**Background**

A delivery operator serves hillside campuses and housing estates. Its couriers lose most of their time on the last few hundred metres, where paths are broken by short outdoor stairs. It needs an outdoor delivery robot that drives itself and climbs those stairs. About 50 a year will be built. This is a premium product: reliability comes before price, but tooling must pay back at that volume.

**Goals**

- Carry 20 kg, including one crate of 400 x 300 x 220 mm.
- Climb and descend the sites' stairs: steps 110 to 130 mm high and 300 to 350 mm deep.
- Keep the load within about 5 degrees of level there, and on ramps of up to 8 degrees.
- Drive at 6 km/h on pavements.
- Work 8 hours on a charge and recharge overnight, within 8 hours.
- Open for the recipient by itself, and stay locked otherwise.
- See people all round, and see drops behind it before reversing.

**Constraints**

- In lifts, no more than 800 mm long; 650 mm wide; 1,300 mm high with aerial.
- Turn on the spot within a 1.0 m circle, as lifts and landings require.
- Empty mass at most 80 kg.
- At least 90 mm of clearance under the belly.
- Stand still on the stairs when power fails. Staff must be able to free it and push it by hand.
- An emergency stop within a bystander's reach.
- IP54, outdoors all year.
- Covers withstand a 100 N pull by a hand.
- The maker is a small machine and sheet-metal shop with plastics forming. It can't pay for large moulds, and two fitters assemble each robot with hand tools.

**Design reasoning**

**What the stairs ask**

The steepest flight rises 130 mm in 300 mm. My mass budget is 60 kg, but the pieces add up to more: wheels 11, rear half 16, front half 21, actuator 2 and box 18 make 68 kg. I size with 68 + 20 = 88 kg. As the worst moment I take the whole robot on 37 degrees: 88 x 9.81 x sin 37 = 520 N of pull. I estimate that the lower, rear wheels then carry 70 %, or 88 x 9.81 x 0.7 / 2 = 302 N each.

**Wheels that give way to a step**

A track that always rests on two step edges needs two step pitches of contact, 2 x 373 = 746 mm. With its end rollers it breaks the 800 mm limit. A rigid wheel that meets a 130 mm edge at 45 degrees needs a radius of 130 / 0.293 = 444 mm, which is also too long.

So I use four 300 x 32 mm elastic wheels. Tyre, 21 swept spokes and inner ring are one TPU moulding. At their side faces the spokes are 7.4 mm thick and thin to 5.5 mm at the rim. A step's edge should dent the tyre about 22 mm under 300 N, an estimate to be tested, and the tyre then hooks over it. Such a soft rim would wander sideways, so six pairs of folding aluminium links join rim and hub. They fold with the dent and carry only side loads.

**A wheelbase that fits the flight**

If both axles meet a riser together, neither can push the other. A wheelbase of one and a half step pitches lets one axle stand while the other climbs. On these sites that is 479 to 560 mm. Fixed at 560 mm, the robot would be 860 mm long and could not turn in 1.0 m.

The chassis therefore telescopes from 400 to 580 mm. Two size 15 profile rails on the rear half run in four carriages on the front half. At full stroke the rear load presses a carriage with 604 x 421 / (2 x 90) = 1.4 kN, against a rating of 11.4 kN. The 16 x 40 mm rail beam, fluted at its back, sees 302 x 331 / 3,750 = 27 MPa.

A Tr14 x 3 screw moves the slide at 22 mm/s with 1 kN rated. Pushing the front half and the laden box up the same 37 degrees takes about 66 x 9.81 x sin 37 = 390 N. The screw is self-locking, so the length holds without power.

**Drives and brakes**

There is no steering joint; the two sides run at different speeds. Each wheel has a 250 W motor, a 25:1 planetary reducer and a spring-applied brake, in line with the axle.

- **Torque needed:** 520 x 0.7 / 2 x 0.15 = 27 N m at each rear wheel, worked as on a smooth slope. At a 130 mm edge the arm is up to 149 mm, which asks 302 x 0.149 = 45 N m. The drive gives 16 N m rated and 40 peak, so a climb is short-time duty, and the motors must be stronger unless the dent shortens that arm enough; to be tested.
- **Holding:** a rear brake of 2 N m gives 2 x 25 / 0.15 = 333 N at the tyre. The pair holds 667 N against 520, which asks 39 N m of each. At a stop on the stairs, a rear brake can put its full 50 N m on the reducer. One with a peak of 45 could break there, and with it the wheel's only hold, so I buy reducers with a peak of 75.
- **Front brakes:** these are 1 N m, which by itself slows the laden robot at 333 / (88 x 9.81) = 0.39 g. Stronger ones would come closer to lifting the tail.
- **Bearings:** the wheel overhangs, so a stub axle runs in two 6204 bearings and the reducer carries no wheel load. The outer bearing sees 302 x 68 / 27 = 760 N.

**Keeping the crate level**

A tray swinging inside a fixed box would need at least 300 sin 32 + 220 cos 32 = 346 mm of height for a 220 mm crate. I tilt the whole box instead, on two 20 mm pins with one linear actuator.

With a wheelbase of 490 mm the chassis pitches between 15 and 32 degrees as the axles take turns. The box turns from -10 to +37 degrees; the negative end serves downhill ramps. On stairs the robot therefore descends tail first. With the crate right at the back, crate and box need about 20 x 9.81 x 0.211 + 18 x 9.81 x 0.157 = 69 N m. The actuator gives 1,500 N on an arm of at least 73 mm, and I count on 105 N m. At 19 degrees/s it follows a 17 degree swing in 0.9 s, which limits the climb to about 0.2 m/s.

**A box that opens itself**

Bent 5052 sheet forms the box's frame. The clear opening is 404 x 267 mm and the room behind it 467 mm deep. Two doors suit the narrow paths better than one wide leaf. A worm gear motor swings each through a slip clutch set at 1.8 N m, so a hand at the door's edge feels about 1.8 / 0.219 = 8 N. A spring-locked bolt holds both doors.

**Making fifty a year**

- **Frames:** 8 mm 6061 plates, laser-cut and milled, dowelled to cross bars milled to length. Steel of that thickness would weigh nearly three times as much.
- **Sheet parts:** mostly laser-cut and bent 5052.
- **Rear and nose covers, roof and tail shell:** 3 mm ASA, vacuum formed in hollow tools, with 1.2 degrees of draft. Injection moulds of that size can't pay back.
- **Doors, tail panel and wedge covers:** sintered PA12, because their bosses and double walls would need moulds.
- **Wheels:** 200 a year share the one mould.

**Power, sensors and moving leads**

Two 36 V, 14 Ah packs sit low in the front half. They hold 1,008 Wh, or 8.4 hours at a mean 120 W. At 4 A each they recharge in about 14 / 4 = 3.5 hours plus the final taper.

Motors, brakes, servo drives and electronics case are each sealed, so the chassis may be open and drain. On each side of the slide a cable rolls in a loop of 54.5 mm radius, six diameters of the thicker lead. The box's lead passes close to the pivot.

A lidar on the roof looks all round, over a flat aerial. Depth cameras and ultrasonic sensors face both ways, and a ground sensor behind the rear axle watches for drops.

**Building and servicing it**

The fitters build the wheel drives first, then the two half frames with rails and screw. The electronics on their shelf go in before the front plates close that frame. The packs' docks and the actuator follow, then the rear cover. The box frame is lowered between the side plates and pinned there. Front covers and nose come next, and then the box is fitted out. Wheels, packs and belly covers come last. To change a pack, run the slide out, undo four screws and draw the belly plate down and forward.

**Check against the brief**

- **Payload and crate:** the crate fits; strength with 20 kg is to be tested.
- **Stairs:** to be tested. A 130 mm edge lies only 20 mm below the axle, so the climb depends on the tyre hooking and on the drives' peak torque.
- **Level load:** the range is met, 32 of 37 degrees on stairs and 8 of 10 on ramps. The 5 degree limit in motion is to be tested.
- **Speed:** met, 640 degrees/s x 0.15 m = 6.0 km/h. The motor's 3,000 rpm would allow 6.8, which covers the dent in a laden tyre.
- **Running time:** missed by calculation. The 120 W leave out converter losses, control boards and the drives' logic. With 12 W each for control board and logic, as allowed below, the mean is 144 W, and new packs last 1,008 / 144 = 7 hours. At 80 % of their charge, 8 hours need 144 x 8 / 0.8 = 1,440 Wh, or 20 Ah in each pack, and the converters' losses come on top. Such packs add mass, are at least 52 mm higher and can only grow downward. How belly plate and rear guard pass beneath them, and still keep out the splash over the whole stroke, has to be worked out.
- **Recharge:** met by calculation.
- **Size:** met, 700 x 550 x 942 mm with the slide in and the box level.
- **Turning circle:** to be tested. About its middle, with the slide in, it needs 0.88 m, but the load shifts the centre of the turn. Beyond 72 mm of shift, masses must move.
- **Mass:** met at 68 kg of 80, though 8 kg over my own budget.
- **Belly clearance:** to be tested. It is 103 mm on round tyres, and the load dents them. They may sink 13 mm; a step's edge would dent them 22 x 216 / 300 = 16 mm. If flat ground does so too, the spokes must be stiffer.
- **Holding without power:** the brakes suffice, with 50 N m against up to 45 at an edge, and the reducers stand their 50 N m. On a smooth slope grip is the limit; to be tested.
- **Pushing by hand:** to be tested; a spring-return key position lifts the brakes while a hand holds it. Flat packs would need a few minutes on the charger first, so a hand-held 24 V battery comes with the robot. It plugs into the charge socket, from which a diode leads to the converters of the brakes and of the control board. The brakes take 2 x 15 + 2 x 9 = 48 W at most and the board 12 W, and I allow 12 W for the drives' logic. That makes 72 W, so 24 V x 3 Ah = 72 Wh last an hour. On stairs the freed robot pulls with up to 520 N: while its brakes are lifted by hand there, the drives keep the motors' windings shorted, so that it only creeps; to be tested. A tilt switch on the control board lets them open on the level, or nobody could push the robot.
- **Emergency stop:** met. The tail's button is out of reach from the front, and at 240 mm above the ground one has to stoop for it. A second one therefore stands on the roof, 840 mm up, 0.21 m back from the front wheels' foremost point and 0.28 m in from either side. It joins the circuit by the fifth core of the box's lead.
- **Doors and lock:** to be tested. The seals take about 0.9 of the motor's 1 N m, and the manual release is behind a side panel.
- **Seeing people and drops:** to be tested. A rod aerial beside the lidar would hide a sector from it. The flat one is 16 mm high, and the lidar's window begins 74 mm above the roof.
- **IP54 and the 100 N pull:** to be tested. The foam strip under the roof's brow is squeezed only lightly. Use all year isn't shown: what frost does to tyres and packs, and summer heat to the computer's bay, is still to be worked out.
- **Cost:** not costed. Whether the wheels' mould pays back needs a quote before release.
- **Assembly:** to be tested with two fitters and hand tools.

There are open pinch points, which I can't accept. The lowered tail, with its ground sensor, comes within about 16 mm of the rear deck, and the box's feet pass 5 mm from the front and nose covers. A sensor watches the first; at the second there is only the drive's current limit. Both gaps must be widened to take pressure-sensitive edges, which stop and reverse the actuator; how far these yield, and so how wide the gaps become, has to be worked out. Between front and rear wheels the slide closes a gap from 280 to 100 mm, where a leg can be caught, and the turning spokes are open to fingers. Both places need guards or sensors. House stairs with 170 mm risers are beyond this machine, since their edges stand above the axles.

The model that follows has neither the larger packs nor the wider gaps with their edges nor guards at the wheels yet; they hold up its release.

design.py (build123d, millimetres) builds the pieces and their assembly, and ends with product, the parts list, where each made piece names the folder of its shop programs. Its other words: bodies: what moves as one, the first standing still; joins: how the copies of a body hold; joints: a tree, each at 0 in the pose drawn; loops: pins that close a linkage; couples: gears, screws, belts and cables; rolls: how it runs on the floor; springs: their two ends; cables: drawn only; order: each copy with the way it comes from, and how far; show: about six seconds of the product at work; along: threaded on before the wire is fixed; carries: the load of its use; yearly: how many are made in a year; spec: the ratings, loads, sizes and flows of such a product; drives: what moves each axis; tools: tool points with their payload; unit: two parts of one bought reducer or screw; tolerances: datums, sizes and fits that matter, by piece. Part 1 of 6:

FILE: design.py
"""Stair-climbing delivery robot: four elastic wheels, a telescoping chassis and a cargo box that is kept level.

+x is forward. Chassis pieces have their origin on the ground under the rear axle, box pieces on the box's pivot,
and the pieces of a wheel drive on the robot's middle plane, with z outward along the axle.
"""
import contextlib
import functools
import math
from collections import defaultdict
from typing import NamedTuple

from build123d import *


SIDES = LEFT, RIGHT = 1, -1
X, Y, Z = Vector(1, 0, 0), Vector(0, 1, 0), Vector(0, 0, 1)
HERE = Location()

# ---- Axes
WHEEL_R = 150
WHEELBASE, STROKE = 400, 180
AXLES = (0, WHEELBASE)
PIVOT = Vector(380, 0, 300)
TILT, TILT_RANGE = 7, (-10, 37)  # the tail rises with the angle
BOX = Pos(PIVOT) * Rot(0, TILT, 0)
DOOR_SWING, BOLT_STROKE = 100, 10

# ---- Wheels
WHEEL_IN, WHEEL_OUT, WHEEL_SPIN = 236, 268, 40
WHEEL_W, WHEEL_MID = WHEEL_OUT - WHEEL_IN, (WHEEL_IN + WHEEL_OUT) / 2
RIM_T, TREAD_EDGE, RING_R, DRUM_R, RIM_BOSS_R = 7, 1.5, 74, 67, 7.5
MOULD_DRAFT = 1.5  # both ways from the wheel's middle plane
SPOKES, SPOKE_T, SPOKE_TIP_T, SPOKE_FILLET = 21, 7.4, 5.5, 1.2  # thin enough to be moulded
SPOKE_LINE = [(70, 5), (90, 11.5), (110, 22.5), (130, 34.5), (146, 41)]  # radius, angle; every other rim pin stands on a spoke
LOBES, LOBE_R = 4, 6  # they key the wheel to its hub
CAP_R, CAP_T, CAP_EDGE, CAP_CROWN, CAP_SINK, BOLT_R = 76, 6, 4, 1, 10, 60
KNEES, LINK_L, LINK_W, RIM_LINK_W, LINK_EYE, RIM_PIN_R, RIM_PIN_LAG = 6, 54, 14, 16, 20, 140, 14
HUB_LINK_T, RIM_LINK_T, PIN_PLAY = 10, 8, 0.3
LINK_BUSH, RIM_BUSH, LINK_HEAD, RIM_HEAD = (12, 14), (8, 10), (16, 2), (11, 2)  # bore and outside; diameter and height
HUB_R, HUB_IN, HUB_WEB, HUB_NUT, HUB_BOSS_R, HUB_WELL_R, CAP_LIP = 74, 230, 234, 252, 19, 53, 0.5
EAR_FACE, HUB_EAR_W, HUB_FOOT_R, DRUM_WALL, DRUM_FLOOR, DRUM_BOSS_R = WHEEL_IN - 1 - RIM_LINK_T, 18, 63, 4, 239, 6.5

# ---- Wheel drives
PLATE_IN, PLATE_T = 170, 8
PLATE_OUT = PLATE_IN + PLATE_T
DRIVE_R, SPIGOT_R, DRIVE_BOLT_R, MOTOR_SHAFT_R = 40, 30, 35, 5
REDUCER_AT, MOTOR_AT, SHAFT_END, ENCODER_AT, ENCODER_SEAT = 114, 66, 29, 17, 22
CAN_R, CAN_WALL, CAN_MOUTH_R, CAN_MOUTH = 40.5, 2, 43, MOTOR_AT + 11  # the encoder's cover shuts the brake in too, and slides over the motor's end
MOTOR_TURN, MOTOR_GLAND_AT, MOTOR_GLAND_L = 45, 90, 12  # each motor is turned so that its lead leaves up and back
ENCODER_R, ENCODER_BOLT_R, BOARD_T = 21, 17.5, 1.6
WHEEL_RATIO, SEAT_LEAD = 25, 0.4
BEARINGS_AT, BEARING_W, BEARING_R, AXLE_R = (177, 204), 14, 23.5, 10  # 6204
HOUSING_FLANGE, HOUSING_END, SEAL_W = PLATE_OUT + 8, HUB_IN - 1, 7
INNER_KEY, OUTER_KEY = (5, 20, 161, 5), (6, 18, 241, 6.5)  # DIN 6885: width, length, middle, floor from the axis
SUN_KEY, BRAKE_KEY = (3, 16, 129, 3.2), (3, 14, 55, 3.2)


class Brake(NamedTuple):
    r: float
    length: float
    flange: float  # the steel plate that its disc rubs on
    bolt_r: float
    screw: tuple


# On stairs the rear wheels are the lower pair and carry 70 %: their brakes (2 N m) hold 670 N, where the laden robot on 37 degrees pulls with 520.
# The front pair (1 N m) add 130 N there; on the level they slow it at 0.39 g, and its tail lifts only at 0.5 g.
BRAKES = {"rear": Brake(38, 37, 5, 33, (4, 45)), "front": Brake(28, 31, 2, 24, (3, 40))}

# ---- Chassis covers
SKIN, THIN_SHEET, SHEET, HEAVY_SHEET, DRAFT = 3, 1, 2, 3, 1.2  # formed walls lean by the draft
LENS_T, SEAM_W, BOND = 3, 0.5, 0.1
EDGE_BREAK = 0.3  # on the cut edges of bed and rear guard, which a hand meets
BEND_R = {THIN_SHEET: 1, SHEET: 2, HEAVY_SHEET: 4}
SLOPE = math.tan(math.radians(DRAFT))
DECK, SKIRT, REAR_HALF, REAR_HEM, REAR_END = 316, 105, 207, 181, 305
TAIL_FOOT, TAIL_LEAN, TAIL_R, CORNER_R = -47, 9.5, 30, 12
SLOT_FROM, SLOT_HALF, SLOT_STEP, SLOT_END_HALF = 47, 28, 108, 25
NOTCH_HALF, NOTCH_TOP_HALF, NOTCH_TOP, NOTCH_R, NOTCH_DEEP, NOTCH_WALL = 74, 60, 181, 8, 10, 4
DECK_SCREW_XS, DECK_SCREW_Y, TAIL_SCREW_AT, TAB_W = (-25, 25, 130), 142, (120, 274), 16
ARCH = [(-30, SKIRT - 20), (-30, 281, 8), (-19, 296, 8), (60, 296, 8), (82, 268, 8), (82, REAR_HEM)]
BAR_LAMP_AT, BAR_LAMP = (-20, 244), (232, 20)
STOP_AT = (143, 240)
SEAM, DECK_END, NOSE_SEAM, NOSE_END = 115, 335, 413, 495
FRONT_HALF, FRONT_DECK, LEDGE, NOSE_HEM, WELL_END = 210, 320, 183, 182, 430

# ---- Chassis frame
BELLY, PLATE_TOP, HUB_LOBE_R, PIVOT_LOBE_R = 171, 305, 42, 17
BAR_W, BAR_T = 40, 15
BAR_TOP = BELLY + BAR_T
REAR_BAR, NUT_BAR, JACK_BAR = 78, 142, 320
BELLY_HALF, STRAP_Y, FOOT_GRID = 148, 78, (12, 21)
REAR_PLATE_END, FRONT_PLATE_FROM = 100, 120
RAIL_Z, RAIL_FROM, RAIL_L, RAIL_PITCH, RAIL_H, CARRIAGES, CARRIAGE_L = 235, 115, 340, 60, 28, (151, 241), 61.4  # size 15 profile rail
BEAM_FROM, BEAM_TO, BEAM_T, BEAM_H, SPACER_L, SHOULDER_H, BEAM_FLUTE = 10, 470, 16, 40, 90, 2, (24, 9)
RAIL_W, DOWEL_D, DOWEL_SLIP = 15, 5, 5.05  # the plates slide onto the bars' dowels
BEAM_OUT = PLATE_IN - RAIL_H
LEAD_Z, LEAD, BLOCK_FROM, BLOCK_TO, BLOCK_HALF = 205, 3, 54, 114, 27  # Tr14 x 3
NUT_BACK, NUT_FACE, NUT_BODY, NUT_FLANGE, SENSOR_Z, FLAG_TOP = NUT_BAR - BAR_W / 2, 168, 20, 8, 236, 246
NUT_SHOULDER, SENSOR_POST_HALF = 227, 10
SPIRAL, SPIRAL_FROM, SPIRAL_TO, SPIRAL_BAND = (20, 33), NUT_BACK, NUT_FACE - NUT_BODY, 24  # the screw's cover: bore and outside
LEAD_END, COLLAR_D, COLLAR_T, SLEEVE_D = NUT_FACE + NUT_FLANGE + STROKE, 20, 3, 25  # a collar on the screw's end meets the nut at full stroke
BLOCK_BORE_R, THRUST_R, THRUST_W = 11, 13, 8  # 7000, a matched pair
COUPLING_FROM, COUPLING_L, COUPLING_HUB, COUPLING_SCREW_OFF = BLOCK_FROM + 4, 25, 8, 6.5
APRON_END, APRON_HALF, APRON_DROP = NUT_BACK + STROKE + 12, 200, 5  # the rear guard runs on under the belly plate
DECK_FROM, DECK_TOP, GUARD_Z = -40, DECK - SKIN, 104
SHELF_FROM, SHELF_TO, SHELF_Z = 358, 490, 212
BATTERY, BATTERY_X, PAD_T, PAD_FREE = (134, 88, 122), (NUT_BAR + JACK_BAR) / 2, 3, 4.5
STRAP_W, DOCK, DOCK_EARS, DOCK_NOSE = 30, (40, 30, 14), 26, (30, 12, 12)
CASE, CASE_X, CASE_WALL, CASE_POST_R, LID_T, LID_STOP = (96, 240, 72), 442, 4, 6, 4, 7
GASKET_T, GASKET_FREE = 2, 3  # foam, squeezed by a third
CASE_REAR, CASE_TOP, CASE_FLOOR, CASE_WELL = CASE_X - CASE[0] / 2, SHELF_Z + CASE[2], SHELF_Z + 11, SHELF_Z + 3
GLAND_Z, GLANDS = 272, {"right drives": -100, "right pack": -50, "tail": -25, "home": 25, "left pack": 50, "rear drives": 75, "left drive": 100}
CABLE_PORT = (-2, -75)  # where the box's lead passes the bed
POWER_BOARD, POWER_BOARD_Y, CONTROL_BOARD, CONTROL_BOARD_Y, BOARD_INSET = (80, 96), -17, (80, 72), 69, 4
POWER_PLUGS = {"pack 1": (-34, -19), "pack 2": (-34, -31), "drives 1": (34, -19), "drives 2": (34, -31), "contactor in": (-7, -41.5), "contactor out": (7, -41.5),
               "control board": (-9, 6.5), "box": (-35, -9), "24 V": (11, 17), "12 V": (11, 34), "charger": (21.5, 34), "charge 1": (21, -5), "charge 2": (31.5, -5)}
CONTROL_PLUGS = {"supply": (-19, 29.5), "CAN": (25.5, 1), "coils": (-4.5, 30), "lamps": (10, 30), "home sensor": (25.5, -11), "power board": (25.5, -23),
                 "bus 1": (35, -24), "bus 2": (35, -7.5), "bus 3": (35, 9), "stop": (-35, 23), "release": (-35, 13), "sensors": (-35.5, -8), "fan": (-35.5, -22),
                 "door motor 1": (-16, -30.5), "door motor 2": (8, -30.5)}
CONTACTOR, CONTACTOR_Y, CONTACTOR_EARS = (40, 34, 38), -86, 26
SERVO, SERVO_EARS, EAR_T = (80, 44, 24), 45, 3
D_SUBS = {"Bus": (39.5, 33.3, 25.2), "Motor": (53.5, 47, 39)}  # D-sub shells 2 and 3, IEC 60807-2: length, screws' centres, shell
D_SUB_SHELL, HOOD_W, HOOD_H, HOOD_BOOT, HOOD_LEAD, DUST_CAP_H = (8.3, 6), 16, 20, 4, 13, 7
SERVO_SOCKETS = {"bus A": ("Bus", 1, -11), "bus B": ("Bus", -1, -11), "motor": ("Motor", -1, 11)}  # shell, the end that its lead leaves by, row
SOCKET_FLANGE, SOCKET_DEEP, RING_D, RING_H, PLUG_OUTLET = 4, 9, 20, 6, Vector(29, 0, 18)  # M12 with a screw ring, IEC 61076-2-101 and -111
LOOP_Y, LOOP_LOW, LOOP_HIGH, LOOP_D = PLATE_OUT + 11, 192, 301, {LEFT: 9, RIGHT: 6}  # a cable rolls between plate and cover on each side, bent to 6 diameters or more
LOOP_ENDS = {"front": Vector(168, LOOP_Y, LOOP_HIGH), "rear": Vector(92, LOOP_Y, LOOP_LOW)}
CLAMP_W, CLAMP_R, CLAMP_REACH = 14, 7.5, 12
KEY_SWITCH, CHARGE_SOCKET = Vector(NOSE_END, 148, 286), Vector(NOSE_END, -148, 286)
DROP_SENSOR_AT, SENSOR_LEAD_HOLE = Vector(-28, 0, 150), 6.5  # between the rear drives, behind the tail's notch

# ---- Levelling
JACK_PIN, JACK_EYE = Vector(320, 0, 245), Vector(-335, 0, 116)  # on the chassis and on the box
JACK_TUBE, JACK_TUBE_END, JACK_ROD_R, JACK_MOTOR_R, JACK_MOTOR_OFF, JACK_MOTOR_END = 40, 262, 10, 25, 50, 185
JACK_SHUT, JACK_STROKE, EYE_HALF, FORK_HALF, FORK_R, JACK_PIN_R = 300, 100, 10, 27, 14, 6
ARM_OUT, ARM_T, PIVOT_R, BUSH_R, ARM_FROM, ARM_TO, PIVOT_CLIP = 168.3, 12, 10, 11.5, -230, 46, 154.3
PIVOT_HEAD, PIVOT_BOLT_R = (19.5, 3), 15
WEDGE_IN, WEDGE_OUT, WEDGE_WALL, WEDGE_BEVEL, WEDGE_SCREW = 50, 178, 2.5, 12, (24, 95)
WEDGE_PLAY = 1.5  # round the pivot pin's flange

# ---- Box
FLOOR, EAVES, ROOF, HALF = 115, 475, 515, 224
BACK, BACK_SEAM, CHIN, SIDE_END, BROW, ROOF_R = -455, -394, (15, 27), 118.5, 141, 38
ROOF_FROM, ROOF_HEM_R = BACK_SEAM + SEAM_W, 4.5  # the roof is turned down in the seam, which stiffens its edge
PANEL_HALF, PANEL_LOW, PANEL_HIGH, PANEL_RISE, PANEL_BEVEL, PANEL_CORNER, PANEL_WALL = 189, 150, 466, 16, 6, 16, 2.5
BAND_HALF, BAND_LOW, BAND_TAPER, EDGE_R = 100, 134, 25, 6
RECESS_HALF, RECESS_H, GROOVE_HALF, GROOVES = 118, 20, 130, (233, 310, 387)
CAMERA, CAMERA_Z, CAMERA_HOLES = (102, 24, 25), 184, 45
CAMERA_PORT, USB_WINDOW = 40, (19, 11)
SONAR_Y, SONAR_PITCH, SONAR_R = 178, 32, 7
LAMP_Y, LAMP_Z, LAMP_BEND, LAMP_W, LAMP_RISE, LAMP_FOOT, LAMP_RAMP, LAMP_WALL = 205, 486, 22, 28, 24, 156, 38, 2
LINE_Z, LINE_FROM, LINE_TO, LINE_W = 315, -282, 108, 14
STRIPE_FOOT, STRIPE_HEAD, STRIPE_W = Vector(-297, 0, 338), Vector(-319, 0, EAVES), 11
SIDE_ANCHOR, SIDE_SPOTS, PANEL_PIN = (-142, 455), [(-373, 136), (-373, 455), (78, 455), (78, 136)], (4, 7)  # shoulder and head
HINGE_AT, HINGE_ZS, HINGE_L, KNUCKLE_R = Vector(116, 219, 0), (201, 420), 58, 5
DOOR_IN, DOOR_T, DOOR_LOW, DOOR_HIGH, DOOR_HALF = 122, 9, 157, 473, 222
SILL_FOOT, SILL_TOP = 122, 155
SILL_LEAN = 13
LIDAR_X, PEDESTAL_R, PEDESTAL_H, LIDAR_R, LIDAR_WELL = -153, 72, 68, 40, 12
PEDESTAL_TOP = ROOF + PEDESTAL_H
PEDESTAL_CEILING, PEDESTAL_WALL = ROOF + 50, 6
AERIAL_AT, AERIAL, AERIAL_STUD = (-310, 0), (80, 16), (16, 10)  # on the roof, below the lidar's view; diameter and height
ROOF_STOP_AT = (-36, 0)  # between roof bridge and header
GROUND_SENSOR_AT, GROUND_SENSOR, GROUND_DIP = (-338, -85), (24, 28, 22), 30

# ---- Box frame and fittings
BED_FROM, BED_TOP, FRAME_OUT, FRAME_END, FRAME_TOP, FRAME_LIP = -393, FLOOR + HEAVY_SHEET, HALF - SKIN, 104, 470, 25
FRAME_IN, FRAME_SCREW_Y = FRAME_OUT - HEAVY_SHEET, 205
BULKHEAD, YOKE, YOKE_HALF = -372, 20, 100
YOKE_Z = BED_TOP + YOKE / 2
CARGO_FLOOR, LINER_T, LINER_HALF, LINER_TOP, LINER_LIP, STANDOFF_L = 155, 10, 212, 442, 26, 10
LINER_FROM, LINER_TO, LINER_OUT, JAMB = BULKHEAD + LINER_T + THIN_SHEET, DOOR_IN - LINER_T, FRAME_OUT - STANDOFF_L, LINER_HALF - LINER_T
LINER_H, LINER_X, LINER_Z, THRESHOLD_W = LINER_TOP - CARGO_FLOOR, (LINER_FROM + LINER_TO) / 2, (CARGO_FLOOR + LINER_TOP) / 2, 15
JACK_SLOT_TO, JACK_SLOT_HALF, PIN_SLOT_TO, PIN_SLOT_HALF, HOOD_WALL, PANE = -165, 34, 92, 9, 4, (112, 26, 2)
HEADER_FROM, HEADER_TO, HEADER_TOP, HEADER_HALF, BRIDGE_HALF = 20, 120, FRAME_TOP + SHEET, 214, 60
CRANK_AT, CRANK_R, CRANK_ANGLE, CRANK_Z, CRANK_T, DOOR_LINK_T = Vector(56, 174, 0), 45, 258, 455, 5, 4
DOOR_PIN_D, DOOR_PIN_THREAD, DOOR_PIN_HEAD = 6, 5, (10, 4.5)
CLUTCH_R, CLUTCH_STEM, CLUTCH_FLATS, CLUTCH_PLAY, LINING_T, CLUTCH_WASHER_T = 10, 10, 8, 0.2, 1, 2
CLUTCH_END, CLUTCH_NUT, FLATS_END, SET_SCREW_Z = -10, -4.2, 0, 9.5  # heights from the crank's underside
BOLT_X, BOLT, BOLT_PLAY, KEEPER_Z, LUG_T = 100, (8, 20), 1, CRANK_Z, 8
DOOR_GAP, STRIP_FREE, BEAD_W, DOOR_BULGE, DOOR_WALL = 3, 4, 3, 16, 2
SEAL_HALF, LINTEL, LINTEL_HALF = 213.5, 6, FRAME_OUT - FRAME_LIP - 0.5
DRAIN_D, DRAINS = 8, [(x, side * y, FLOOR) for x, y in ((-384, 184), (104, 125)) for side in SIDES]
KEEPER_END, DOOR_SENSOR, DOOR_SENSOR_Y, DOOR_MAGNET = BOLT_X - 13, (5, 16), 10, (4, 3)
CRANK_STOP, CRANK_STOP_X = (26, 10, FRAME_TOP - CRANK_Z), 87
PORT_D, ROOF_POST_L = 20, ROOF - SKIN - HEADER_TOP
LEAF_T, LEAF_W, LED_W, LED_T, LED_TOP = 3, 29, 12, 3, 450
LED_PITCH, LIGHT_HOLE, LINE_LED = 15, 6, (LINE_FROM + 4, LINE_TO - 10)
STRIPE_LED = (STRIPE_FOOT + Z * 2, STRIPE_FOOT + (STRIPE_HEAD - STRIPE_FOOT) * (LED_TOP - STRIPE_FOOT.Z) / (EAVES - STRIPE_FOOT.Z))
COMPUTER, COMPUTER_AT = (130, 120, 48), (105, 345)
MODEM, MODEM_AT = (84, 74, 25), (-115, 400)
CONVERTER, CONVERTER_AT = (74, 74, 32), (125, 215)
BLOWER, BLOWER_AT = (60, 60, 25), (-15, 345)
BOX_BOARD_AT, BOARD_POST, TAIL_POST_D, TAIL_POST_L = (-115, 285), 8, 10, BULKHEAD - SHEET - BACK - SKIN


# ---- Places
def facing(at, way, along=None):
    """The place at a point whose z axis points that way."""
    return Plane(at, along, way).location if along else Plane(at, z_dir=way).location


def moved(frame, point):
    return (frame * Pos(point)).position


def turned_by(frame, way):
    return moved(frame, way) - frame.position


def polar(radius, angle, z=0):
    return Vector(radius * math.cos(math.radians(angle)), radius * math.sin(math.radians(angle)), z)


def circle_of(radius, count, start=0, z=0):
    return [polar(radius, start + k * 360 / count, z) for k in range(count)]


def grid_of(a, b):
    """The four corners of a pattern, a and b either side of its middle."""
    return [(i * a, j * b) for i in SIDES for j in SIDES]


def on_tail(y, z):
    """The place on the chassis' leaning tail, z outward and x across."""
    lean = math.radians(TAIL_LEAN)
    return facing((TAIL_FOOT - (z - SKIRT) * math.tan(lean), y, z), (-math.cos(lean), 0, -math.sin(lean)), -Y)


def on_chin(y, up=0.5):
    """The place on the bevel under the box's tail, z outward and x across."""
    return facing((BACK + CHIN[0] * (1 - up), y, FLOOR + CHIN[1] * up), (-CHIN[1], 0, -CHIN[0]), -Y)


def on_sill(y, z=139):
    """The place on the sill under the doors, z outward and x across."""
    lean = math.radians(SILL_LEAN)
    return facing((SILL_FOOT + (z - FLOOR) * math.tan(lean), y, z), (math.cos(lean), 0, -math.sin(lean)), Y)


def on_bulkhead(y, z):
    return facing((BULKHEAD - SHEET, y, z), -X, -Y)


def axle_frame(x, side):
    """z outward along the axle, -y up."""
    return facing((x, 0, WHEEL_R), side * Y, side * X)


def motor_frame(x, side):
    return axle_frame(x, side) * Rot(0, 0, -side * MOTOR_TURN)


def across(y):
    """The plane for (x, z) outlines at that y; it faces -y."""
    return Plane.XZ.offset(-y)


def mirrored(point, side):
    return Vector(point.X, side * point.Y, point.Z)


# The knees fold against the spokes' sweep, so that a dent and the climbing torque both turn the rim pin toward its hub pin.
HUB_PIN, RIM_PIN = polar(BOLT_R, 0), polar(RIM_PIN_R, -RIM_PIN_LAG)
KNEE_PIN = (HUB_PIN + RIM_PIN) / 2 + (RIM_PIN - HUB_PIN).cross(Z).normalized() * math.sqrt(LINK_L**2 - (RIM_PIN - HUB_PIN).length ** 2 / 4)
JACK_REACH = moved(BOX, JACK_EYE) - JACK_PIN
JACK = facing(JACK_PIN, JACK_REACH, Y.cross(JACK_REACH))  # z along the rod, the motor toward x
DOOR_PIN, CRANK_PIN = HINGE_AT + polar(CRANK_R, CRANK_ANGLE), CRANK_AT + polar(CRANK_R, CRANK_ANGLE)
DOOR_LINK_L = (HINGE_AT - CRANK_AT).length
LIDAR = Pos(LIDAR_X, 0, 0)
PIVOT_HOLES = [polar(PIVOT_BOLT_R, angle) for angle in (235, 305)]
CASE_CORNERS = [(CASE_X + x, y) for x, y in grid_of(CASE[0] / 2 - CASE_POST_R, CASE[1] / 2 - CASE_POST_R)]
SERVO_SPOTS = {  # where each servo drive stands, and on what
    "deck": [facing((x, y, DECK_TOP - HEAVY_SHEET), -Z, along) for x, y, along in ((-12, 60, Y), (-12, -60, Y), (70, -86, -Y))],
    LEFT: [facing((271, PLATE_IN, 282), -Y, -X)],
    RIGHT: [facing((x, -PLATE_IN, 282), Y, -X) for x in (271, 170)]}
CASE_SOCKETS = {"box lead": facing((CASE_REAR - SOCKET_FLANGE, CABLE_PORT[1], 240), -X, Z),
                **{name: facing((CASE_X - 20, side * (CASE[1] / 2 + SOCKET_FLANGE), GLAND_Z), side * Y, -X) for name, side in (("key", LEFT), ("charge", RIGHT))}}
MOTOR_GLAND = facing((0, -DRIVE_R, MOTOR_GLAND_AT), -Y, X)
RESISTOR_SPOT = facing((70, 90, DECK_TOP - HEAVY_SHEET), -Z, Y)


def board_holes(size):
    return grid_of(size[0] / 2 - BOARD_INSET, size[1] / 2 - BOARD_INSET)


def socket_place(socket):
    """On a servo drive's face, with x the way that its lead leaves."""
    shell, end, row = SERVO_SOCKETS[socket]
    return facing((end * (SERVO[0] - D_SUBS[shell][0]) / 2, row, SERVO[2]), Z, end * X)


DRIVE_SPOTS = dict(zip(("left rear", "right rear", "slide", "left front", "right front", "actuator"), sum(SERVO_SPOTS.values(), [])))
CAPPED = [("left front", "bus A"), ("actuator", "bus A")]  # the ends of the front leads


# ---- Screws
PITCH = {2.5: 0.45, 3: 0.5, 4: 0.7, 5: 0.8, 6: 1, 8: 1.25}
CLEARANCE = {2.5: 2.9, 2.9: 3.4, 3: 3.4, 4: 4.5, 5: 5.5, 6: 6.6}
STUD_L, STUD_HOLE, NUT_HOLE, STANDOFF_HOLE = 12, 4.01, 5.4, 4.2  # self-clinching M4 stud, M4 nut and M3 standoff


class Screws(NamedTuple):
    """Like screws that go in the same way; a seat is the middle of the face that the head bears on."""
    kind: str
    d: float
    length: float
    way: Vector
    seats: list
    grip: float = 0  # from the seat to the far face of the sheet, where that has a clinch nut or stud

    @property
    def name(self):
        lock = ", nylon patch" * (self.kind != "Tapping")  # against shaking loose, DIN 267-28
        return self.kind if self.kind.endswith(("post", "pin", "nut")) else f"{self.kind} screw {'' if self.kind == 'Tapping' else 'M'}{self.d}x{self.length}{lock}"

    def on(self, side):
        return self._replace(seats=[seat for seat in self.seats if Vector(seat).Y * side > 0])

    def far_face(self):
        return [Vector(seat) + self.way * self.grip for seat in self.seats]


def both_sides(kind, d, length, y, spots, way=-1, grip=0):
    """A set for each side, at (x, z) spots; they go inward, or outward with way = 1."""
    return {side: Screws(kind, d, length, way * side * Y, [(x, side * y, z) for x, z in spots], grip) for side in SIDES}


def feet_on(bar):
    return Screws("Cap", 6, 20, Z, [(bar + x, y, BELLY + 6.5) for x, y in grid_of(*FOOT_GRID)])


def ears_of(spot, reach, d=4, length=6):
    """The two screws through the ears of a bought case."""
    return Screws("Button", d, length, turned_by(spot, -Z), [moved(spot, (side * reach, 0, EAR_T)) for side in SIDES])


def on_studs(screws, grip):
    """Nuts in place of the screws, on flush studs in the sheet."""
    return screws._replace(kind="Stud nut", length=STUD_L, grip=grip)


CAP_SCREWS = Screws("Button", 5, 16, -Z, circle_of(BOLT_R, KNEES, 0, WHEEL_OUT + 3))
HUB_PINS = Screws("Link pin", 8, 12, Z, circle_of(BOLT_R, KNEES, 0, EAR_FACE))
HOUSING_SCREWS = Screws("Cap", 6, 25, -Z, circle_of(DRIVE_BOLT_R, 4, 45, HOUSING_FLANGE))
MOTOR_SCREWS = Screws("Cap", 4, 50, Z, circle_of(DRIVE_BOLT_R, 4, 45, REDUCER_AT - 42))
BRAKE_SCREWS = {end: Screws("Cap", *brake.screw, Z, circle_of(brake.bolt_r, 3, 15, MOTOR_AT - brake.length)) for end, brake in BRAKES.items()}
CAN_SCREWS = [Screws("Button", 3, 8, -polar(1, angle), [polar(CAN_MOUTH_R, angle, CAN_MOUTH - 3.5)]) for angle in (75, 195, 315)]
ENCODER_SCREWS = Screws("Cap", 2.5, 6, -Z, circle_of(ENCODER_BOLT_R, 2, 0, ENCODER_SEAT + BOARD_T))

BAR_SCREWS = {bar: both_sides("Cap", 6, 20, PLATE_OUT, [(bar + k * 6.5, BELLY + BAR_T / 2) for k in SIDES]) for bar in (REAR_BAR, NUT_BAR, JACK_BAR)}
BAR_DOWELS = {bar: both_sides("Bar dowel", DOWEL_D, 20, PLATE_OUT, [(bar + k * 15, BELLY + BAR_T / 2) for k in SIDES]) for bar in BAR_SCREWS}
BEAM_SCREWS = both_sides("Cap", 6, 50, PLATE_OUT, [(BEAM_FROM + SPACER_L / 2 + x, RAIL_Z + z) for x, z in grid_of(33, 10)])
BEAM_DOWELS = both_sides("Beam dowel", DOWEL_D, 50, PLATE_OUT, [(x, RAIL_Z) for x, _, _ in BEAM_SCREWS[LEFT].seats[::2]])
RAIL_SCREWS = both_sides("Cap", 4, 20, BEAM_OUT + 9.7, [(RAIL_FROM + 20 + k * RAIL_PITCH, RAIL_Z) for k in range(6)])
CATCH_SCREWS = {side: Screws("Cap", 6, 16, -side * Y, [(CARRIAGES[1] + CARRIAGE_L / 2 + STROKE + 9, side * BEAM_OUT, RAIL_Z + side * 13.5)]) for side in SIDES}  # they keep the carriages on a loose beam
COLLAR_SCREW = Screws("Cap", 6, 16, -X, [(LEAD_END + COLLAR_T, 0, LEAD_Z)])
HOME_STOPS = Screws("Cap", 5, 12, X, [(NUT_BACK, side * 22, LEAD_Z + 10) for side in SIDES])  # their heads meet the bearing cover before the sensor does
CARRIAGE_SCREWS = both_sides("Cap", 4, 12, PLATE_OUT, [(at + x, RAIL_Z + z) for at in CARRIAGES for x, z in grid_of(13, 13)])
DECK_SCREWS = both_sides("Cap", 4, 16, PLATE_OUT, [(-25, 292), (85, 292)], grip=PLATE_T + HEAVY_SHEET)
SHELF_SCREWS = both_sides("Cap", 4, 16, PLATE_OUT, [(SHELF_FROM + 10, 198), (SHELF_TO - 25, 198)], grip=PLATE_T + HEAVY_SHEET)
COVER_POSTS = both_sides("Cover post", 4, 8, PLATE_OUT, [(350, 240), (396, 240)])
COVER_SCREWS = both_sides("Button", 4, 8, FRONT_HALF, [(x, z) for x, _, z in COVER_POSTS[LEFT].seats])
HEM_SCREWS = {side: Screws("Button", 4, 8, Z, [(bar, side * 160, BELLY - SHEET) for bar in (NUT_BAR, JACK_BAR)]) for side in SIDES}
BELLY_SCREWS = Screws("Button", 4, 8, Z, [(bar, side * STRAP_Y, BELLY - SHEET) for bar in (NUT_BAR, JACK_BAR) for side in SIDES])
GUARD_SCREWS = Screws("Button", 4, 8, Z, [(REAR_BAR, side * y, BELLY - SHEET) for y in (STRAP_Y, 135) for side in SIDES])
DROP_SCREWS = Screws("Button", 3, 8, -Z, [DROP_SENSOR_AT + (0, side * 9, SHEET) for side in SIDES])
DROP_NUTS = Screws("Stud nut", 4, STUD_L, -Z, [(DROP_SENSOR_AT.X + x, 0, GUARD_Z + 1.5 * SHEET) for x in (31, 46)], 2 * SHEET)
STRAP_SCREWS = Screws("Button", 4, 8, -Z, [(x, y, BAR_TOP + SHEET) for x, y, _ in BELLY_SCREWS.seats])
REAR_COVER_SCREWS = Screws("Countersunk", 3, 6, -Z, [(x, side * DECK_SCREW_Y, DECK) for x in DECK_SCREW_XS for side in SIDES])
TAIL_SCREWS = Screws("Countersunk", 3, 8, turned_by(on_tail(0, 0), -Z), [mirrored(on_tail(*TAIL_SCREW_AT).position, side) for side in SIDES])
TAIL_TAB_NUTS = Screws("Stud nut", 4, STUD_L, Z, [(DECK_FROM + 10, side * TAIL_SCREW_AT[0], DECK_TOP - 2 * HEAVY_SHEET) for side in SIDES], 2 * HEAVY_SHEET)
NOSE_SCREWS = Screws("Button", 4, 12, -X, [(NOSE_END, side * (PLATE_IN + PLATE_T / 2), z) for side in SIDES for z in (215, 265)])
GEAR_MOTOR_SCREWS = Screws("Cap", 4, 70, -X, [(BLOCK_TO + HEAVY_SHEET, p.X, LEAD_Z + p.Y) for p in circle_of(17.5, 4, 45)])
KEY_HOLE_PLUG = Screws("Button", 5, 8, -Z, [(COUPLING_FROM + COUPLING_HUB / 2, COUPLING_SCREW_OFF, 2 * LEAD_Z - BAR_TOP)])
NUT_SCREWS = Screws("Cap", 4, 16, -X, [(NUT_FACE + NUT_FLANGE, p.X, LEAD_Z + p.Y) for p in circle_of(17, 4, 45)])
CASE_SCREWS = Screws("Cap", 4, 12, Z, [(x, y, SHELF_Z - HEAVY_SHEET) for x, y in CASE_CORNERS])
LID_SCREWS = Screws("Button", 4, 16, -Z, [(x, y, CASE_TOP + GASKET_T + LID_T) for x, y in CASE_CORNERS])
CASE_POSTS = Screws("Board post", 3, 6, -Z, [(CASE_X + x, at + y, CASE_FLOOR) for size, at in ((POWER_BOARD, POWER_BOARD_Y), (CONTROL_BOARD, CONTROL_BOARD_Y)) for x, y in board_holes(size)])
CASE_BOARD_SCREWS = Screws("Button", 3, 6, -Z, [(x, y, z + BOARD_POST + BOARD_T) for x, y, z in CASE_POSTS.seats])
CONTACTOR_SPOT = Pos(CASE_X, CONTACTOR_Y, CASE_FLOOR)
CONTACTOR_SCREWS = ears_of(CONTACTOR_SPOT, CONTACTOR_EARS, length=8)
DECK_NUTS = [on_studs(ears_of(spot, SERVO_EARS), EAR_T + HEAVY_SHEET) for spot in (*SERVO_SPOTS["deck"], RESISTOR_SPOT)]
PLATE_EARS = {side: [ears_of(spot, SERVO_EARS, length=10) for spot in SERVO_SPOTS[side]] for side in SIDES}
LOOP_SCREWS = {end: both_sides("Button", 4, 25, LOOP_Y + CLAMP_R, [(at.X, at.Z - k * CLAMP_REACH)]) for (end, at), k in zip(LOOP_ENDS.items(), SIDES)}
DOCK_SPOTS = {side: Pos(BATTERY_X, side * STRAP_Y, BELLY + PAD_T + BATTERY[2]) for side in SIDES}
DOCK_NUTS = {side: on_studs(ears_of(spot, DOCK_EARS), EAR_T + SHEET) for side, spot in DOCK_SPOTS.items()}
PIVOT_SCREWS = both_sides("Button", 4, 10, PLATE_OUT + PIVOT_HEAD[1], [(PIVOT.X + p.X, PIVOT.Z + p.Y) for p in PIVOT_HOLES])

ARM_SCREWS = Screws("Cap", 6, 16, -Z, [(x, side * (ARM_OUT - ARM_T / 2), BED_TOP) for x in (-170, -70, 8) for side in SIDES])
WEDGE_SCREWS = Screws("Tapping", 2.9, 9.5, -Z, [(x, side * y, BED_TOP) for x, y in ((-255, 60), (-255, 168), (40, 60)) for side in SIDES])
WEDGE_SIDE_SCREWS = both_sides("Countersunk", 3, 16, WEDGE_OUT, [WEDGE_SCREW])
FRAME_SCREWS = {side: Screws("Countersunk", 4, 8, Z, [(x, side * FRAME_SCREW_Y, FLOOR) for x in (-340, -200, -70, 40)], 2 * HEAVY_SHEET) for side in SIDES}
YOKE_SCREWS = Screws("Button", 5, 12, Z, [(BULKHEAD + YOKE / 2, side * 55, FLOOR) for side in SIDES])
BULKHEAD_SCREWS = Screws("Cap", 5, 12, X, [(BULKHEAD - SHEET, side * y, YOKE_Z + 4) for y in (38, 85) for side in SIDES])
FLANGE_NUTS = both_sides("Stud nut", 4, STUD_L, FRAME_IN - SHEET, [(-385, z) for z in (170, 300, 430)], 1, SHEET + HEAVY_SHEET)
CLEVIS_SCREWS = Screws("Cap", 6, 25, X, [(BULKHEAD + 6.5, side * 19, YOKE_Z + 1) for side in SIDES])
FLOOR_POSTS = Screws("Floor post", 4, STUD_L, -Z, [(x, side * 120, BED_TOP) for x in (-296, -130, 36) for side in SIDES], HEAVY_SHEET)
FLOOR_SCREWS = Screws("Button", 4, 8, -Z, [(x, y, CARGO_FLOOR) for x, y, _ in FLOOR_POSTS.seats])
LINER_SCREWS = both_sides("Button", 3, 6, LINER_OUT - THIN_SHEET, [(-350, LINER_Z), *[(x, LINER_Z + k * 95) for x in (-142, 78) for k in SIDES]], 1, THIN_SHEET + STANDOFF_L)
CEILING_SCREWS = Screws("Button", 4, 6, Z, [(x, side * (JAMB - 10), LINER_TOP - THIN_SHEET) for x in (-330, 20, 82) for side in SIDES], 2 * THIN_SHEET)
HEADER_SCREWS = Screws("Button", 4, 8, -Z, [(x, side * FRAME_SCREW_Y, HEADER_TOP) for x in (36, 95) for side in SIDES], SHEET + HEAVY_SHEET)
BRIDGE_SCREWS = Screws("Button", 4, 8, -Z, [(LIDAR_X + x, y, FRAME_TOP + HEAVY_SHEET) for x, y in grid_of(45, FRAME_SCREW_Y)], 2 * HEAVY_SHEET)
ROOF_SCREWS = Screws("Button", 4, 8, Z, [(80, side * 62, FRAME_TOP) for side in SIDES])
PEDESTAL_POSTS = Screws("Pedestal post", 4, 8, Z, [moved(LIDAR, p) for p in circle_of(60, 4, 45, PEDESTAL_CEILING)])
PEDESTAL_SCREWS = Screws("Cap", 4, 12, Z, [(x, y, ROOF - SKIN - HEAVY_SHEET) for x, y, _ in PEDESTAL_POSTS.seats])
LIDAR_SCREWS = Screws("Cap", 3, 12, Z, [moved(LIDAR, p) for p in circle_of(30, 4, 45, PEDESTAL_CEILING)])
SIDE_SCREWS = both_sides("Countersunk", 3, 6, HALF, [SIDE_ANCHOR])
SIDE_PINS = both_sides("Panel pin", 3, HEAVY_SHEET, FRAME_OUT, SIDE_SPOTS)
LEAF_SCREWS = both_sides("Countersunk", 3, 6, FRAME_OUT, [(HINGE_AT.X - 19, z + k * 18) for z in HINGE_ZS for k in SIDES])
DOOR_SCREWS = {side: Screws("Tapping", 2.9, 9.5, X, [(DOOR_IN - LEAF_T, side * (HINGE_AT.Y - 22), z + k * 9) for z in HINGE_ZS for k in SIDES]) for side in SIDES}
DOOR_PINS = {side: [mirrored(pin, side) + Z * CRANK_Z for pin in (CRANK_PIN, DOOR_PIN)] for side in SIDES}
DOOR_MOTOR_SCREWS = Screws("Button", 3, 6, Z, [(CRANK_AT.X + k * 9, side * (CRANK_AT.Y + y), FRAME_TOP) for side in SIDES for y in (-25, 8) for k in SIDES])
LATCH_SPOT = facing((BOLT_X, 0, HEADER_TOP), Z, Y)
LATCH_SCREWS = Screws("Button", 3, 6, Z, [(BOLT_X, side * 20, FRAME_TOP) for side in SIDES])
CRANK_STOP_SCREWS = Screws("Button", 4, 10, -Z, [(CRANK_STOP_X + x, y, HEADER_TOP) for x, y in grid_of(7, CRANK_AT.Y + CLUTCH_R + CRANK_STOP[1] / 2)])
DOOR_STOP_SCREWS = Screws("Tapping", 2.9, 9.5, -Z, [(KEEPER_END - DOOR_SENSOR[1] / 2, side * 19, HEADER_TOP) for side in SIDES])
DOOR_SENSOR_SPOTS = {side: Vector(KEEPER_END, side * DOOR_SENSOR_Y, KEEPER_Z + LUG_T / 2) for side in SIDES}
POST_SCREWS = Screws("Button", 4, 8, -X, [(BULKHEAD, side * 175, 452) for side in SIDES])
SHELL_SCREWS = Screws("Button", 4, 8, X, [(BACK, y, z) for _, y, z in POST_SCREWS.seats])
CHIN_SCREWS = Screws("Button", 3, 6, turned_by(on_chin(0), -Z), [on_chin(side * 110, 0.72).position for side in SIDES])
TAB_NUTS = Screws("Stud nut", 4, STUD_L, -Z, [(BED_FROM + 8, side * 110, BED_TOP + HEAVY_SHEET) for side in SIDES], 2 * HEAVY_SHEET)
PANEL_SCREWS = Screws("Tapping", 2.9, 9.5, -X, [(BACK + SKIN, side * 172, z) for side in SIDES for z in (180, 305, 425)])
STRAP_BOSS_X = BACK - PANEL_RISE + CAMERA[2]
CAMERA_BAR_SCREWS = Screws("Tapping", 2.9, 9.5, -X, [(STRAP_BOSS_X + SHEET, side * 60, CAMERA_Z) for side in SIDES])
REAR_CAMERA, FRONT_CAMERA = facing((STRAP_BOSS_X, 0, CAMERA_Z), -X, -Y), facing((94, 0, 139), X, Y)
CAMERA_SCREWS = [Screws("Button", 3, 6, turned_by(spot, Z), [moved(spot, (side * CAMERA_HOLES / 2, 0, -SHEET)) for side in SIDES]) for spot in (REAR_CAMERA, FRONT_CAMERA)]
CAMERA_NUTS = Screws("Stud nut", 4, STUD_L, -Z, [(78, side * 38, BED_TOP + SHEET) for side in SIDES], SHEET + HEAVY_SHEET)
GROUND_SCREWS = Screws("Button", 3, 8, -Z, [(GROUND_SENSOR_AT[0], GROUND_SENSOR_AT[1] + side * 9, BED_TOP) for side in SIDES])
BAY_NUTS = [on_studs(ears_of(on_bulkhead(*at), size[0] / 2 + 6), EAR_T + SHEET) for size, at in ((COMPUTER, COMPUTER_AT), (MODEM, MODEM_AT), (CONVERTER, CONVERTER_AT), (BLOWER, BLOWER_AT))]
BOX_BOARD_SCREWS = Screws("Button", 3, 6, X, [moved(on_bulkhead(*BOX_BOARD_AT), (x, y, BOARD_POST + BOARD_T)) for x, y in board_holes(CONTROL_BOARD)], BOARD_T + BOARD_POST + SHEET)


# ---- Features
UP = (Align.CENTER, Align.CENTER, Align.MIN)
CUT = Mode.SUBTRACT


def outline(*corners):
    """A flat shape through corners (u, v), or (u, v, radius)."""
    points = [c[:2] for c in corners]
    clockwise = sum(a[0] * b[1] - a[1] * b[0] for a, b in zip(points, points[1:] + points[:1])) < 0
    with BuildSketch() as shape:
        Polygon(*(points[::-1] if clockwise else points), align=None)
        for u, v, radius in (c for c in corners if len(c) > 2):
            fillet(shape.vertices().sort_by_distance((u, v, 0))[0], radius)
    return shape.sketch


def window(u0, v0, u1, v1, radius=0):
    return outline(*[(*c, radius) if radius else c for c in ((u0, v0), (u1, v0), (u1, v1), (u0, v1))])


def slot(a, b, width):
    """A round-ended shape between the centres a and b."""
    a, b = Vector(a), Vector(b)
    with BuildSketch() as shape:
        with Locations((a + b) / 2):
            SlotCenterToCenter((b - a).length, width, rotation=math.degrees(math.atan2((b - a).Y, (b - a).X)))
    return shape.sketch


def strip(points, thick):
    """The section of a bent sheet whose middle runs through the points; a point's third number is its bend's inner radius, if not the usual one."""
    points = [(Vector(p[:2]), p[2] if len(p) > 2 else BEND_R.get(thick)) for p in points]
    ways = [(b[0] - a[0]).normalized() for a, b in zip(points, points[1:])]
    flanks = {LEFT: [], RIGHT: []}
    for (at, radius), before, after in zip(points, ways[:1] + ways, ways + ways[-1:]):
        mitre, turn = Z.cross(before + after) / (1 + before.dot(after)), before.cross(after).Z
        for side in SIDES:
            corner = at + mitre * (side * thick / 2)
            flanks[side].append((corner.X, corner.Y, radius + thick * (side * turn < 0)) if abs(turn) > 1e-6 else (corner.X, corner.Y))
    return outline(*flanks[LEFT], *flanks[RIGHT][::-1])


def prism(shape, axis, start, end, mode=Mode.ADD):
    """Extrudes a flat shape along X (drawn as y, z), Y (as x, z) or Z (as x, y) from start to end."""
    plane = Plane.YZ.offset(start) if axis is X else across(start) if axis is Y else Plane.XY.offset(start)
    extrude(plane * shape, amount=abs(end - start), dir=axis * (end - start), mode=mode)


def block(x0, x1, y0, y1, z0, z1, mode=Mode.ADD):
    with Locations(((x0 + x1) / 2, (y0 + y1) / 2, (z0 + z1) / 2)):
        Box(abs(x1 - x0), abs(y1 - y0), abs(z1 - z0), mode=mode)


def rounds(spots, way, d, length, mode=Mode.ADD):
    """Round bosses, or holes, that start at the spots and run that way."""
    with Locations(*[facing(spot, way) for spot in spots]):
        Cylinder(d / 2, length, align=UP, mode=mode)


def lathe(profile, mode=Mode.ADD):
    """Revolves an outline of (radius, z) about z."""
    revolve(Plane.XZ * outline(*profile), Axis.Z, mode=mode)


def ring(inner, outer, start, end):
    return [(inner, start), (outer, start), (outer, end), (inner, end)]


@functools.cache
def hole_form(*profile):
    with BuildPart() as form:
        lathe([(0, profile[0][1]), *profile] + [(0, profile[-1][1])] * bool(profile[-1][0]))
    return form.part


def sink(screws, *profile):
    with Locations(*[facing(seat, screws.way) for seat in screws.seats]):
        add(hole_form(*profile), mode=CUT)


def clear_holes(*sets, bore=0):
    """Clearance holes, ISO 273 medium, with countersinks where the heads need them, or counterbores of that diameter."""
    for screws in sets:
        r, head = CLEARANCE[screws.d] / 2, 1.12 * screws.d
        top = [(head + 0.5, -0.5), (r, head - r)] if screws.kind == "Countersunk" else [(bore / 2, -12), (bore / 2, 0), (r, 0)] if bore else [(r, 0)]
        sink(screws, *top, (r, screws.length))


def tapped_holes(*sets):
    """Threads that go two pitches past the screws' tips, and their drilled holes three pitches further."""
    for screws in sets:
        pitch = PITCH[screws.d]
        r, core, end = screws.d / 2, (screws.d - pitch) / 2, screws.length + 2 * pitch
        sink(screws, (r, 0), (r, end), (core, end), (core, end + 3 * pitch), (0, end + 3 * pitch + 0.6 * core))


def tapped_through(*sets):
    for screws in sets:
        sink(screws, (screws.d / 2, 0), (screws.d / 2, screws.length + 10))


def clinch_holes(d, *sets):
    for screws in sets:
        rounds(screws.seats, screws.way, d, screws.grip, CUT)


def dowel_holes(*sets, d=DOWEL_D):
    """Reamed H7, past the dowels' tips."""
    for dowels in sets:
        sink(dowels, (d / 2, 0), (d / 2, dowels.length + 3), (0, dowels.length + 3 + 0.3 * d))


def pilot_holes(*sets):
    for screws in sets:
        sink(screws, (0.4 * screws.d, 0), (0.4 * screws.d, screws.length + 1))


def key_shape(width, length, middle):
    return slot((0, middle - (length - width) / 2), (0, middle + (length - width) / 2), width)


def keyway(key, mode=CUT):
    """A shaft's round-ended keyway on its +x side."""
    width, length, middle, floor = key
    prism(key_shape(width, length, middle), X, floor, floor + width, mode)

def bore_edge(part, at, radius):
    """The round edge of that radius about a point."""
    return [e for e in part.edges().filter_by(GeomType.CIRCLE) if (e.arc_center - Vector(at)).length < 0.01 and abs(e.radius - radius) < 0.01]


# ---- Chassis covers
@functools.cache
def rear_cover_body(wall, past=0):
    """The rear cover's outside less a wall, running on past its open bottom and end."""
    lean, low, top = math.radians(TAIL_LEAN), SKIRT - past, DECK - wall
    tail = lambda z: TAIL_FOOT - (z - SKIRT) * math.tan(lean) + wall / math.cos(lean)
    half = lambda z: REAR_HALF - wall - (z - SKIRT) * SLOPE
    with BuildPart() as body:
        prism(outline((tail(low), low), (REAR_END + past, low), (REAR_END + past, top), (tail(top), top, TAIL_R - wall)), Y, -HALF, HALF)
        prism(outline((-half(low), low), (half(low), low), (half(ROOF), ROOF), (-half(ROOF), ROOF)), X, -WHEELBASE, 2 * WHEELBASE, Mode.INTERSECT)
        fillet([e for e in body.edges() if abs(e.center().Y) > LEDGE and e.center().Z > low + 1 and e.center().X < REAR_END + past - 1], CORNER_R - wall)
    return body.part


def wheel_arch():
    """What is cut from both flanks: the arch, all that lies under the hem, and the front edge."""
    return outline(*ARCH, (REAR_END, REAR_HEM), (REAR_END, DECK + 20), (REAR_END + 40, DECK + 20), (REAR_END + 40, ARCH[0][1]))


def deck_slot():
    half = [(SLOT_FROM, SLOT_END_HALF, 4), (SLOT_STEP - 8, SLOT_END_HALF), (SLOT_STEP, SLOT_HALF, 6), (REAR_END + 10, SLOT_HALF)]
    return outline(*[(x, side * y, *radius) for side in SIDES for x, y, *radius in half[::side]])


def tail_notch(wall=0, low=-20):
    """The notch in the tail, as seen square to it from its lower edge."""
    foot, head, top = NOTCH_HALF - 0.2 * low + wall, NOTCH_TOP_HALF + wall, NOTCH_TOP - SKIRT + wall
    return outline((-foot, low), (foot, low), (head, top, NOTCH_R + wall), (-head, top, NOTCH_R + wall))


def make_rear_cover():
    with BuildPart() as cover:
        add(rear_cover_body(0))
        add(rear_cover_body(SKIN, 10), mode=CUT)
        prism(wheel_arch(), Y, -HALF, HALF, CUT)
        prism(deck_slot(), Z, DECK - 10, DECK + 1, CUT)
        extrude(on_tail(0, SKIRT) * tail_notch(), amount=6, both=True, mode=CUT)
        with Locations(on_tail(*BAR_LAMP_AT)), GridLocations(LED_PITCH, 0, 14, 1):
            Cylinder(5, 12, mode=CUT)  # the light passes here
        with Locations(on_tail(*STOP_AT)):
            Cylinder(22.3 / 2, 12, mode=CUT)  # panel hole of a 22 mm button, IEC 60947-5-1
        clear_holes(REAR_COVER_SCREWS, TAIL_SCREWS)
    return cover.part


def make_notch_return():
    # The notch's deep edge would lock the cover in its tool, so it is bonded on
    with BuildPart() as edge:
        prism(tail_notch(NOTCH_WALL, 3), Z, -SKIN - BOND, -NOTCH_DEEP)
        prism(tail_notch(), Z, 0, -NOTCH_DEEP, CUT)
    return edge.part


def front_cover(side):
    mid = SHEET / 2
    with BuildPart() as cover:
        section = [(SLOT_HALF, FRONT_DECK - mid), (FRONT_HALF - mid, FRONT_DECK - mid, CORNER_R - SHEET), (FRONT_HALF - mid, BELLY - mid), (BELLY_HALF + 2, BELLY - mid)]
        prism(strip([(side * p[0], *p[1:]) for p in section], SHEET), X, SEAM, NOSE_SEAM)
        block(DECK_END, NOSE_END, -LEDGE, LEDGE, DECK - 10, ROOF, CUT)  # the well that the box's feet stand in
        prism(outline((JACK_BAR + BAR_W / 2, SKIRT), (NOSE_END, SKIRT), (NOSE_END, NOSE_HEM), (JACK_BAR + BAR_W / 2, NOSE_HEM, 3)), Y, -HALF, HALF, CUT)  # clears the bearing housing
        clear_holes(COVER_SCREWS[side], HEM_SCREWS[side])
    return cover.part


def make_left_front_cover():
    return front_cover(LEFT)


def make_right_front_cover():
    return front_cover(RIGHT)


@functools.cache
def nose_body(wall, past=0):
    """The nose cover's outside less a wall, running on past its open back and bottom."""
    with BuildPart() as body:
        grow = past * SLOPE - wall
        extrude(Plane.YZ.offset(NOSE_SEAM + 1 - past) * window(-FRONT_HALF - grow, NOSE_HEM - 30, FRONT_HALF + grow, FRONT_DECK + grow), amount=NOSE_END - NOSE_SEAM - 1 - wall + past, taper=DRAFT)
        fillet([e for e in body.edges() if e.center().X > NOSE_SEAM + 2 and e.center().Z > NOSE_HEM], CORNER_R - wall)
    return body.part


def make_nose_cover():
    with BuildPart() as nose:
        add(nose_body(0))
        add(nose_body(SKIN, 10), mode=CUT)
        block(DECK_END, NOSE_END, -HALF, HALF, 0, NOSE_HEM, CUT)
        prism(window(DECK_END, -LEDGE, WELL_END, LEDGE, 5), Z, DECK - 10, ROOF, CUT)
        clear_holes(NOSE_SCREWS)
        rounds([KEY_SWITCH], -X, 19.2, SKIN + 1, CUT)
        rounds([CHARGE_SOCKET], -X, 16.2, SKIN + 1, CUT)  # M12 panel socket, IEC 61076-2-111
    return nose.part


def make_bar_lens():
    with BuildPart() as lens:
        with BuildSketch():
            SlotOverall(*BAR_LAMP)
        extrude(amount=SKIN)
    return lens.part


# ---- Box skins
@functools.cache
def roof_body(wall, past=0):
    """The roof's outside less a wall, running on past its eaves."""
    low, top, grow = EAVES - past, ROOF - wall, past * SLOPE - wall
    with BuildPart() as body:
        extrude(Plane.XY.offset(low) * window(BACK, -HALF - grow, BROW + grow, HALF + grow), amount=top - low, taper=DRAFT)
        fillet([e for e in body.edges().group_by(Axis.Z)[-1] if e.center().X > ROOF_FROM], ROOF_R - wall)
        prism(outline((ROOF_FROM - grow, low), (ROOF_FROM - grow + (ROOF - low) * SLOPE, ROOF), (BACK - 10, ROOF), (BACK - 10, low)), Y, -2 * HALF, 2 * HALF, CUT)
        fillet([e for e in body.edges() if e.center().X < ROOF_FROM + 10 and e.center().Z > low + 0.1], ROOF_HEM_R - wall)
    return body.part


def make_roof():
    with BuildPart() as roof:
        add(roof_body(0))
        add(roof_body(SKIN, 10), mode=CUT)
        block(BACK - 1, BROW + 1, -2 * HALF, 2 * HALF, EAVES, EAVES + SEAM_W, CUT)
        clear_holes(PEDESTAL_SCREWS)
        rounds([(LIDAR_X, 0, ROOF)], -Z, PORT_D + 6, 10, CUT)  # the lidar's lead
        rounds([(*AERIAL_AT, ROOF)], -Z, AERIAL_STUD[0] + 0.2, 10, CUT)
        rounds([(*ROOF_STOP_AT, ROOF)], -Z, 22.3, 10, CUT)  # as in the rear cover
    return roof.part


@functools.cache
def tail_shell_body(wall, past=0):
    """The tail shell's outside less a wall, running on past its open front."""
    grow, chin = past * SLOPE - wall, Plane(on_chin(0)).offset(-wall)
    flank = [(HALF + grow, FLOOR - grow), (HALF + grow, ROOF + grow, ROOF_R + grow)]
    with BuildPart() as body:
        extrude(Plane((BACK_SEAM + past, 0, 0), -Y, -X) * outline(*[(side * y, *rest) for side in SIDES for y, *rest in flank[::side]]), amount=BACK_SEAM - BACK - wall + past, taper=DRAFT)
        split(bisect_by=chin, keep=Keep.BOTTOM)
        fillet([e for e in body.edges() if e.center().X < (BACK_SEAM - 1 if e.center().Z < EAVES else BACK + EDGE_R)], EDGE_R - wall)
        inset = wall * math.tan(math.radians(45 - BAND_TAPER / 2))  # the upright band that stands out of the chin
        extrude(Plane.YZ.offset(BACK + wall) * window(inset - BAND_HALF, BAND_LOW + inset, BAND_HALF - inset, PANEL_LOW + 10, 5 - inset), amount=CHIN[0] / 2, taper=-BAND_TAPER)
    return body.part


def camera_window():
    # Where the camera passes through the tail shell
    return window(-70, CAMERA_Z - 16, 70, CAMERA_Z + 16, 6)


def make_tail_shell():
    with BuildPart() as shell:
        add(tail_shell_body(0))
        add(tail_shell_body(SKIN, 10), mode=CUT)
        prism(camera_window(), X, BACK - 1, BACK + 5, CUT)
        with Locations(*[on_chin(side * SONAR_Y + k * SONAR_PITCH / 2) for side in SIDES for k in SIDES]):
            Cylinder(SONAR_R + 0.1, 10, mode=CUT)
        rounds([(BACK, side * LAMP_Y, 455) for side in SIDES], X, 6, 5, CUT)  # the lamp's leads
        clear_holes(SHELL_SCREWS, CHIN_SCREWS, PANEL_SCREWS)
    return shell.part


@functools.cache
def tail_panel_body(wall):
    face = BACK - PANEL_RISE + wall
    with BuildPart() as body:
        for x, inset in ((BACK, wall), (face, wall + PANEL_BEVEL * (BACK - face) / PANEL_RISE)):
            with BuildSketch(Plane.YZ.offset(x)):
                y, low, cut = PANEL_HALF - inset, PANEL_LOW + inset, PANEL_CORNER - (2 - math.sqrt(2)) * inset
                flank = [(y - cut, low, 12 - inset), (y, low + cut, 12 - inset), (y, PANEL_HIGH - inset, 18 - inset)]
                add(outline(*[(side * u, v, radius) for side in SIDES for u, v, radius in flank[::side]]))
        loft(ruled=True)
        for edge, inward in ((PANEL_LOW, 1), (PANEL_HIGH, -1)):  # a sloping recess in the middle of the upper and the lower edge
            for x, reach, half in ((face - 0.01, PANEL_BEVEL + RECESS_H + wall, RECESS_HALF + wall), (BACK - 4 + wall, 2 + wall, RECESS_HALF - 6 + wall)):
                with BuildSketch(Plane.YZ.offset(x)):
                    add(outline((-half - 6, edge - inward * 6), (half + 6, edge - inward * 6), (half - reach / 2, edge + inward * reach), (reach / 2 - half, edge + inward * reach)))
            loft(ruled=True, mode=CUT)
    return body.part


def make_tail_panel():
    face = BACK - PANEL_RISE
    with BuildPart() as panel:
        add(tail_panel_body(0))
        add(tail_panel_body(PANEL_WALL), mode=CUT)
        rounds([(BACK, y, z) for _, y, z in PANEL_SCREWS.seats], -X, 8, PANEL_RISE - 1)
        rounds([(STRAP_BOSS_X, y, z) for _, y, z in CAMERA_BAR_SCREWS.seats], -X, 8, CAMERA[2] - 1)
        for z in GROOVES:
            block(face + 1, face + 8, -GROOVE_HALF - 40, GROOVE_HALF + 30, z - 1.5, z + 1.5)  # a rib behind each groove
            prism(slot((-GROOVE_HALF, z), (GROOVE_HALF, z), 2.5), X, face, face + 1.2, CUT)
        prism(window(-CAMERA[0] / 2 - 0.4, CAMERA_Z - CAMERA[1] / 2 - 0.4, CAMERA[0] / 2 + 0.4, CAMERA_Z + CAMERA[1] / 2 + 0.4, 9.4), X, face, BACK, CUT)
        pilot_holes(PANEL_SCREWS, CAMERA_BAR_SCREWS)
    return panel.part
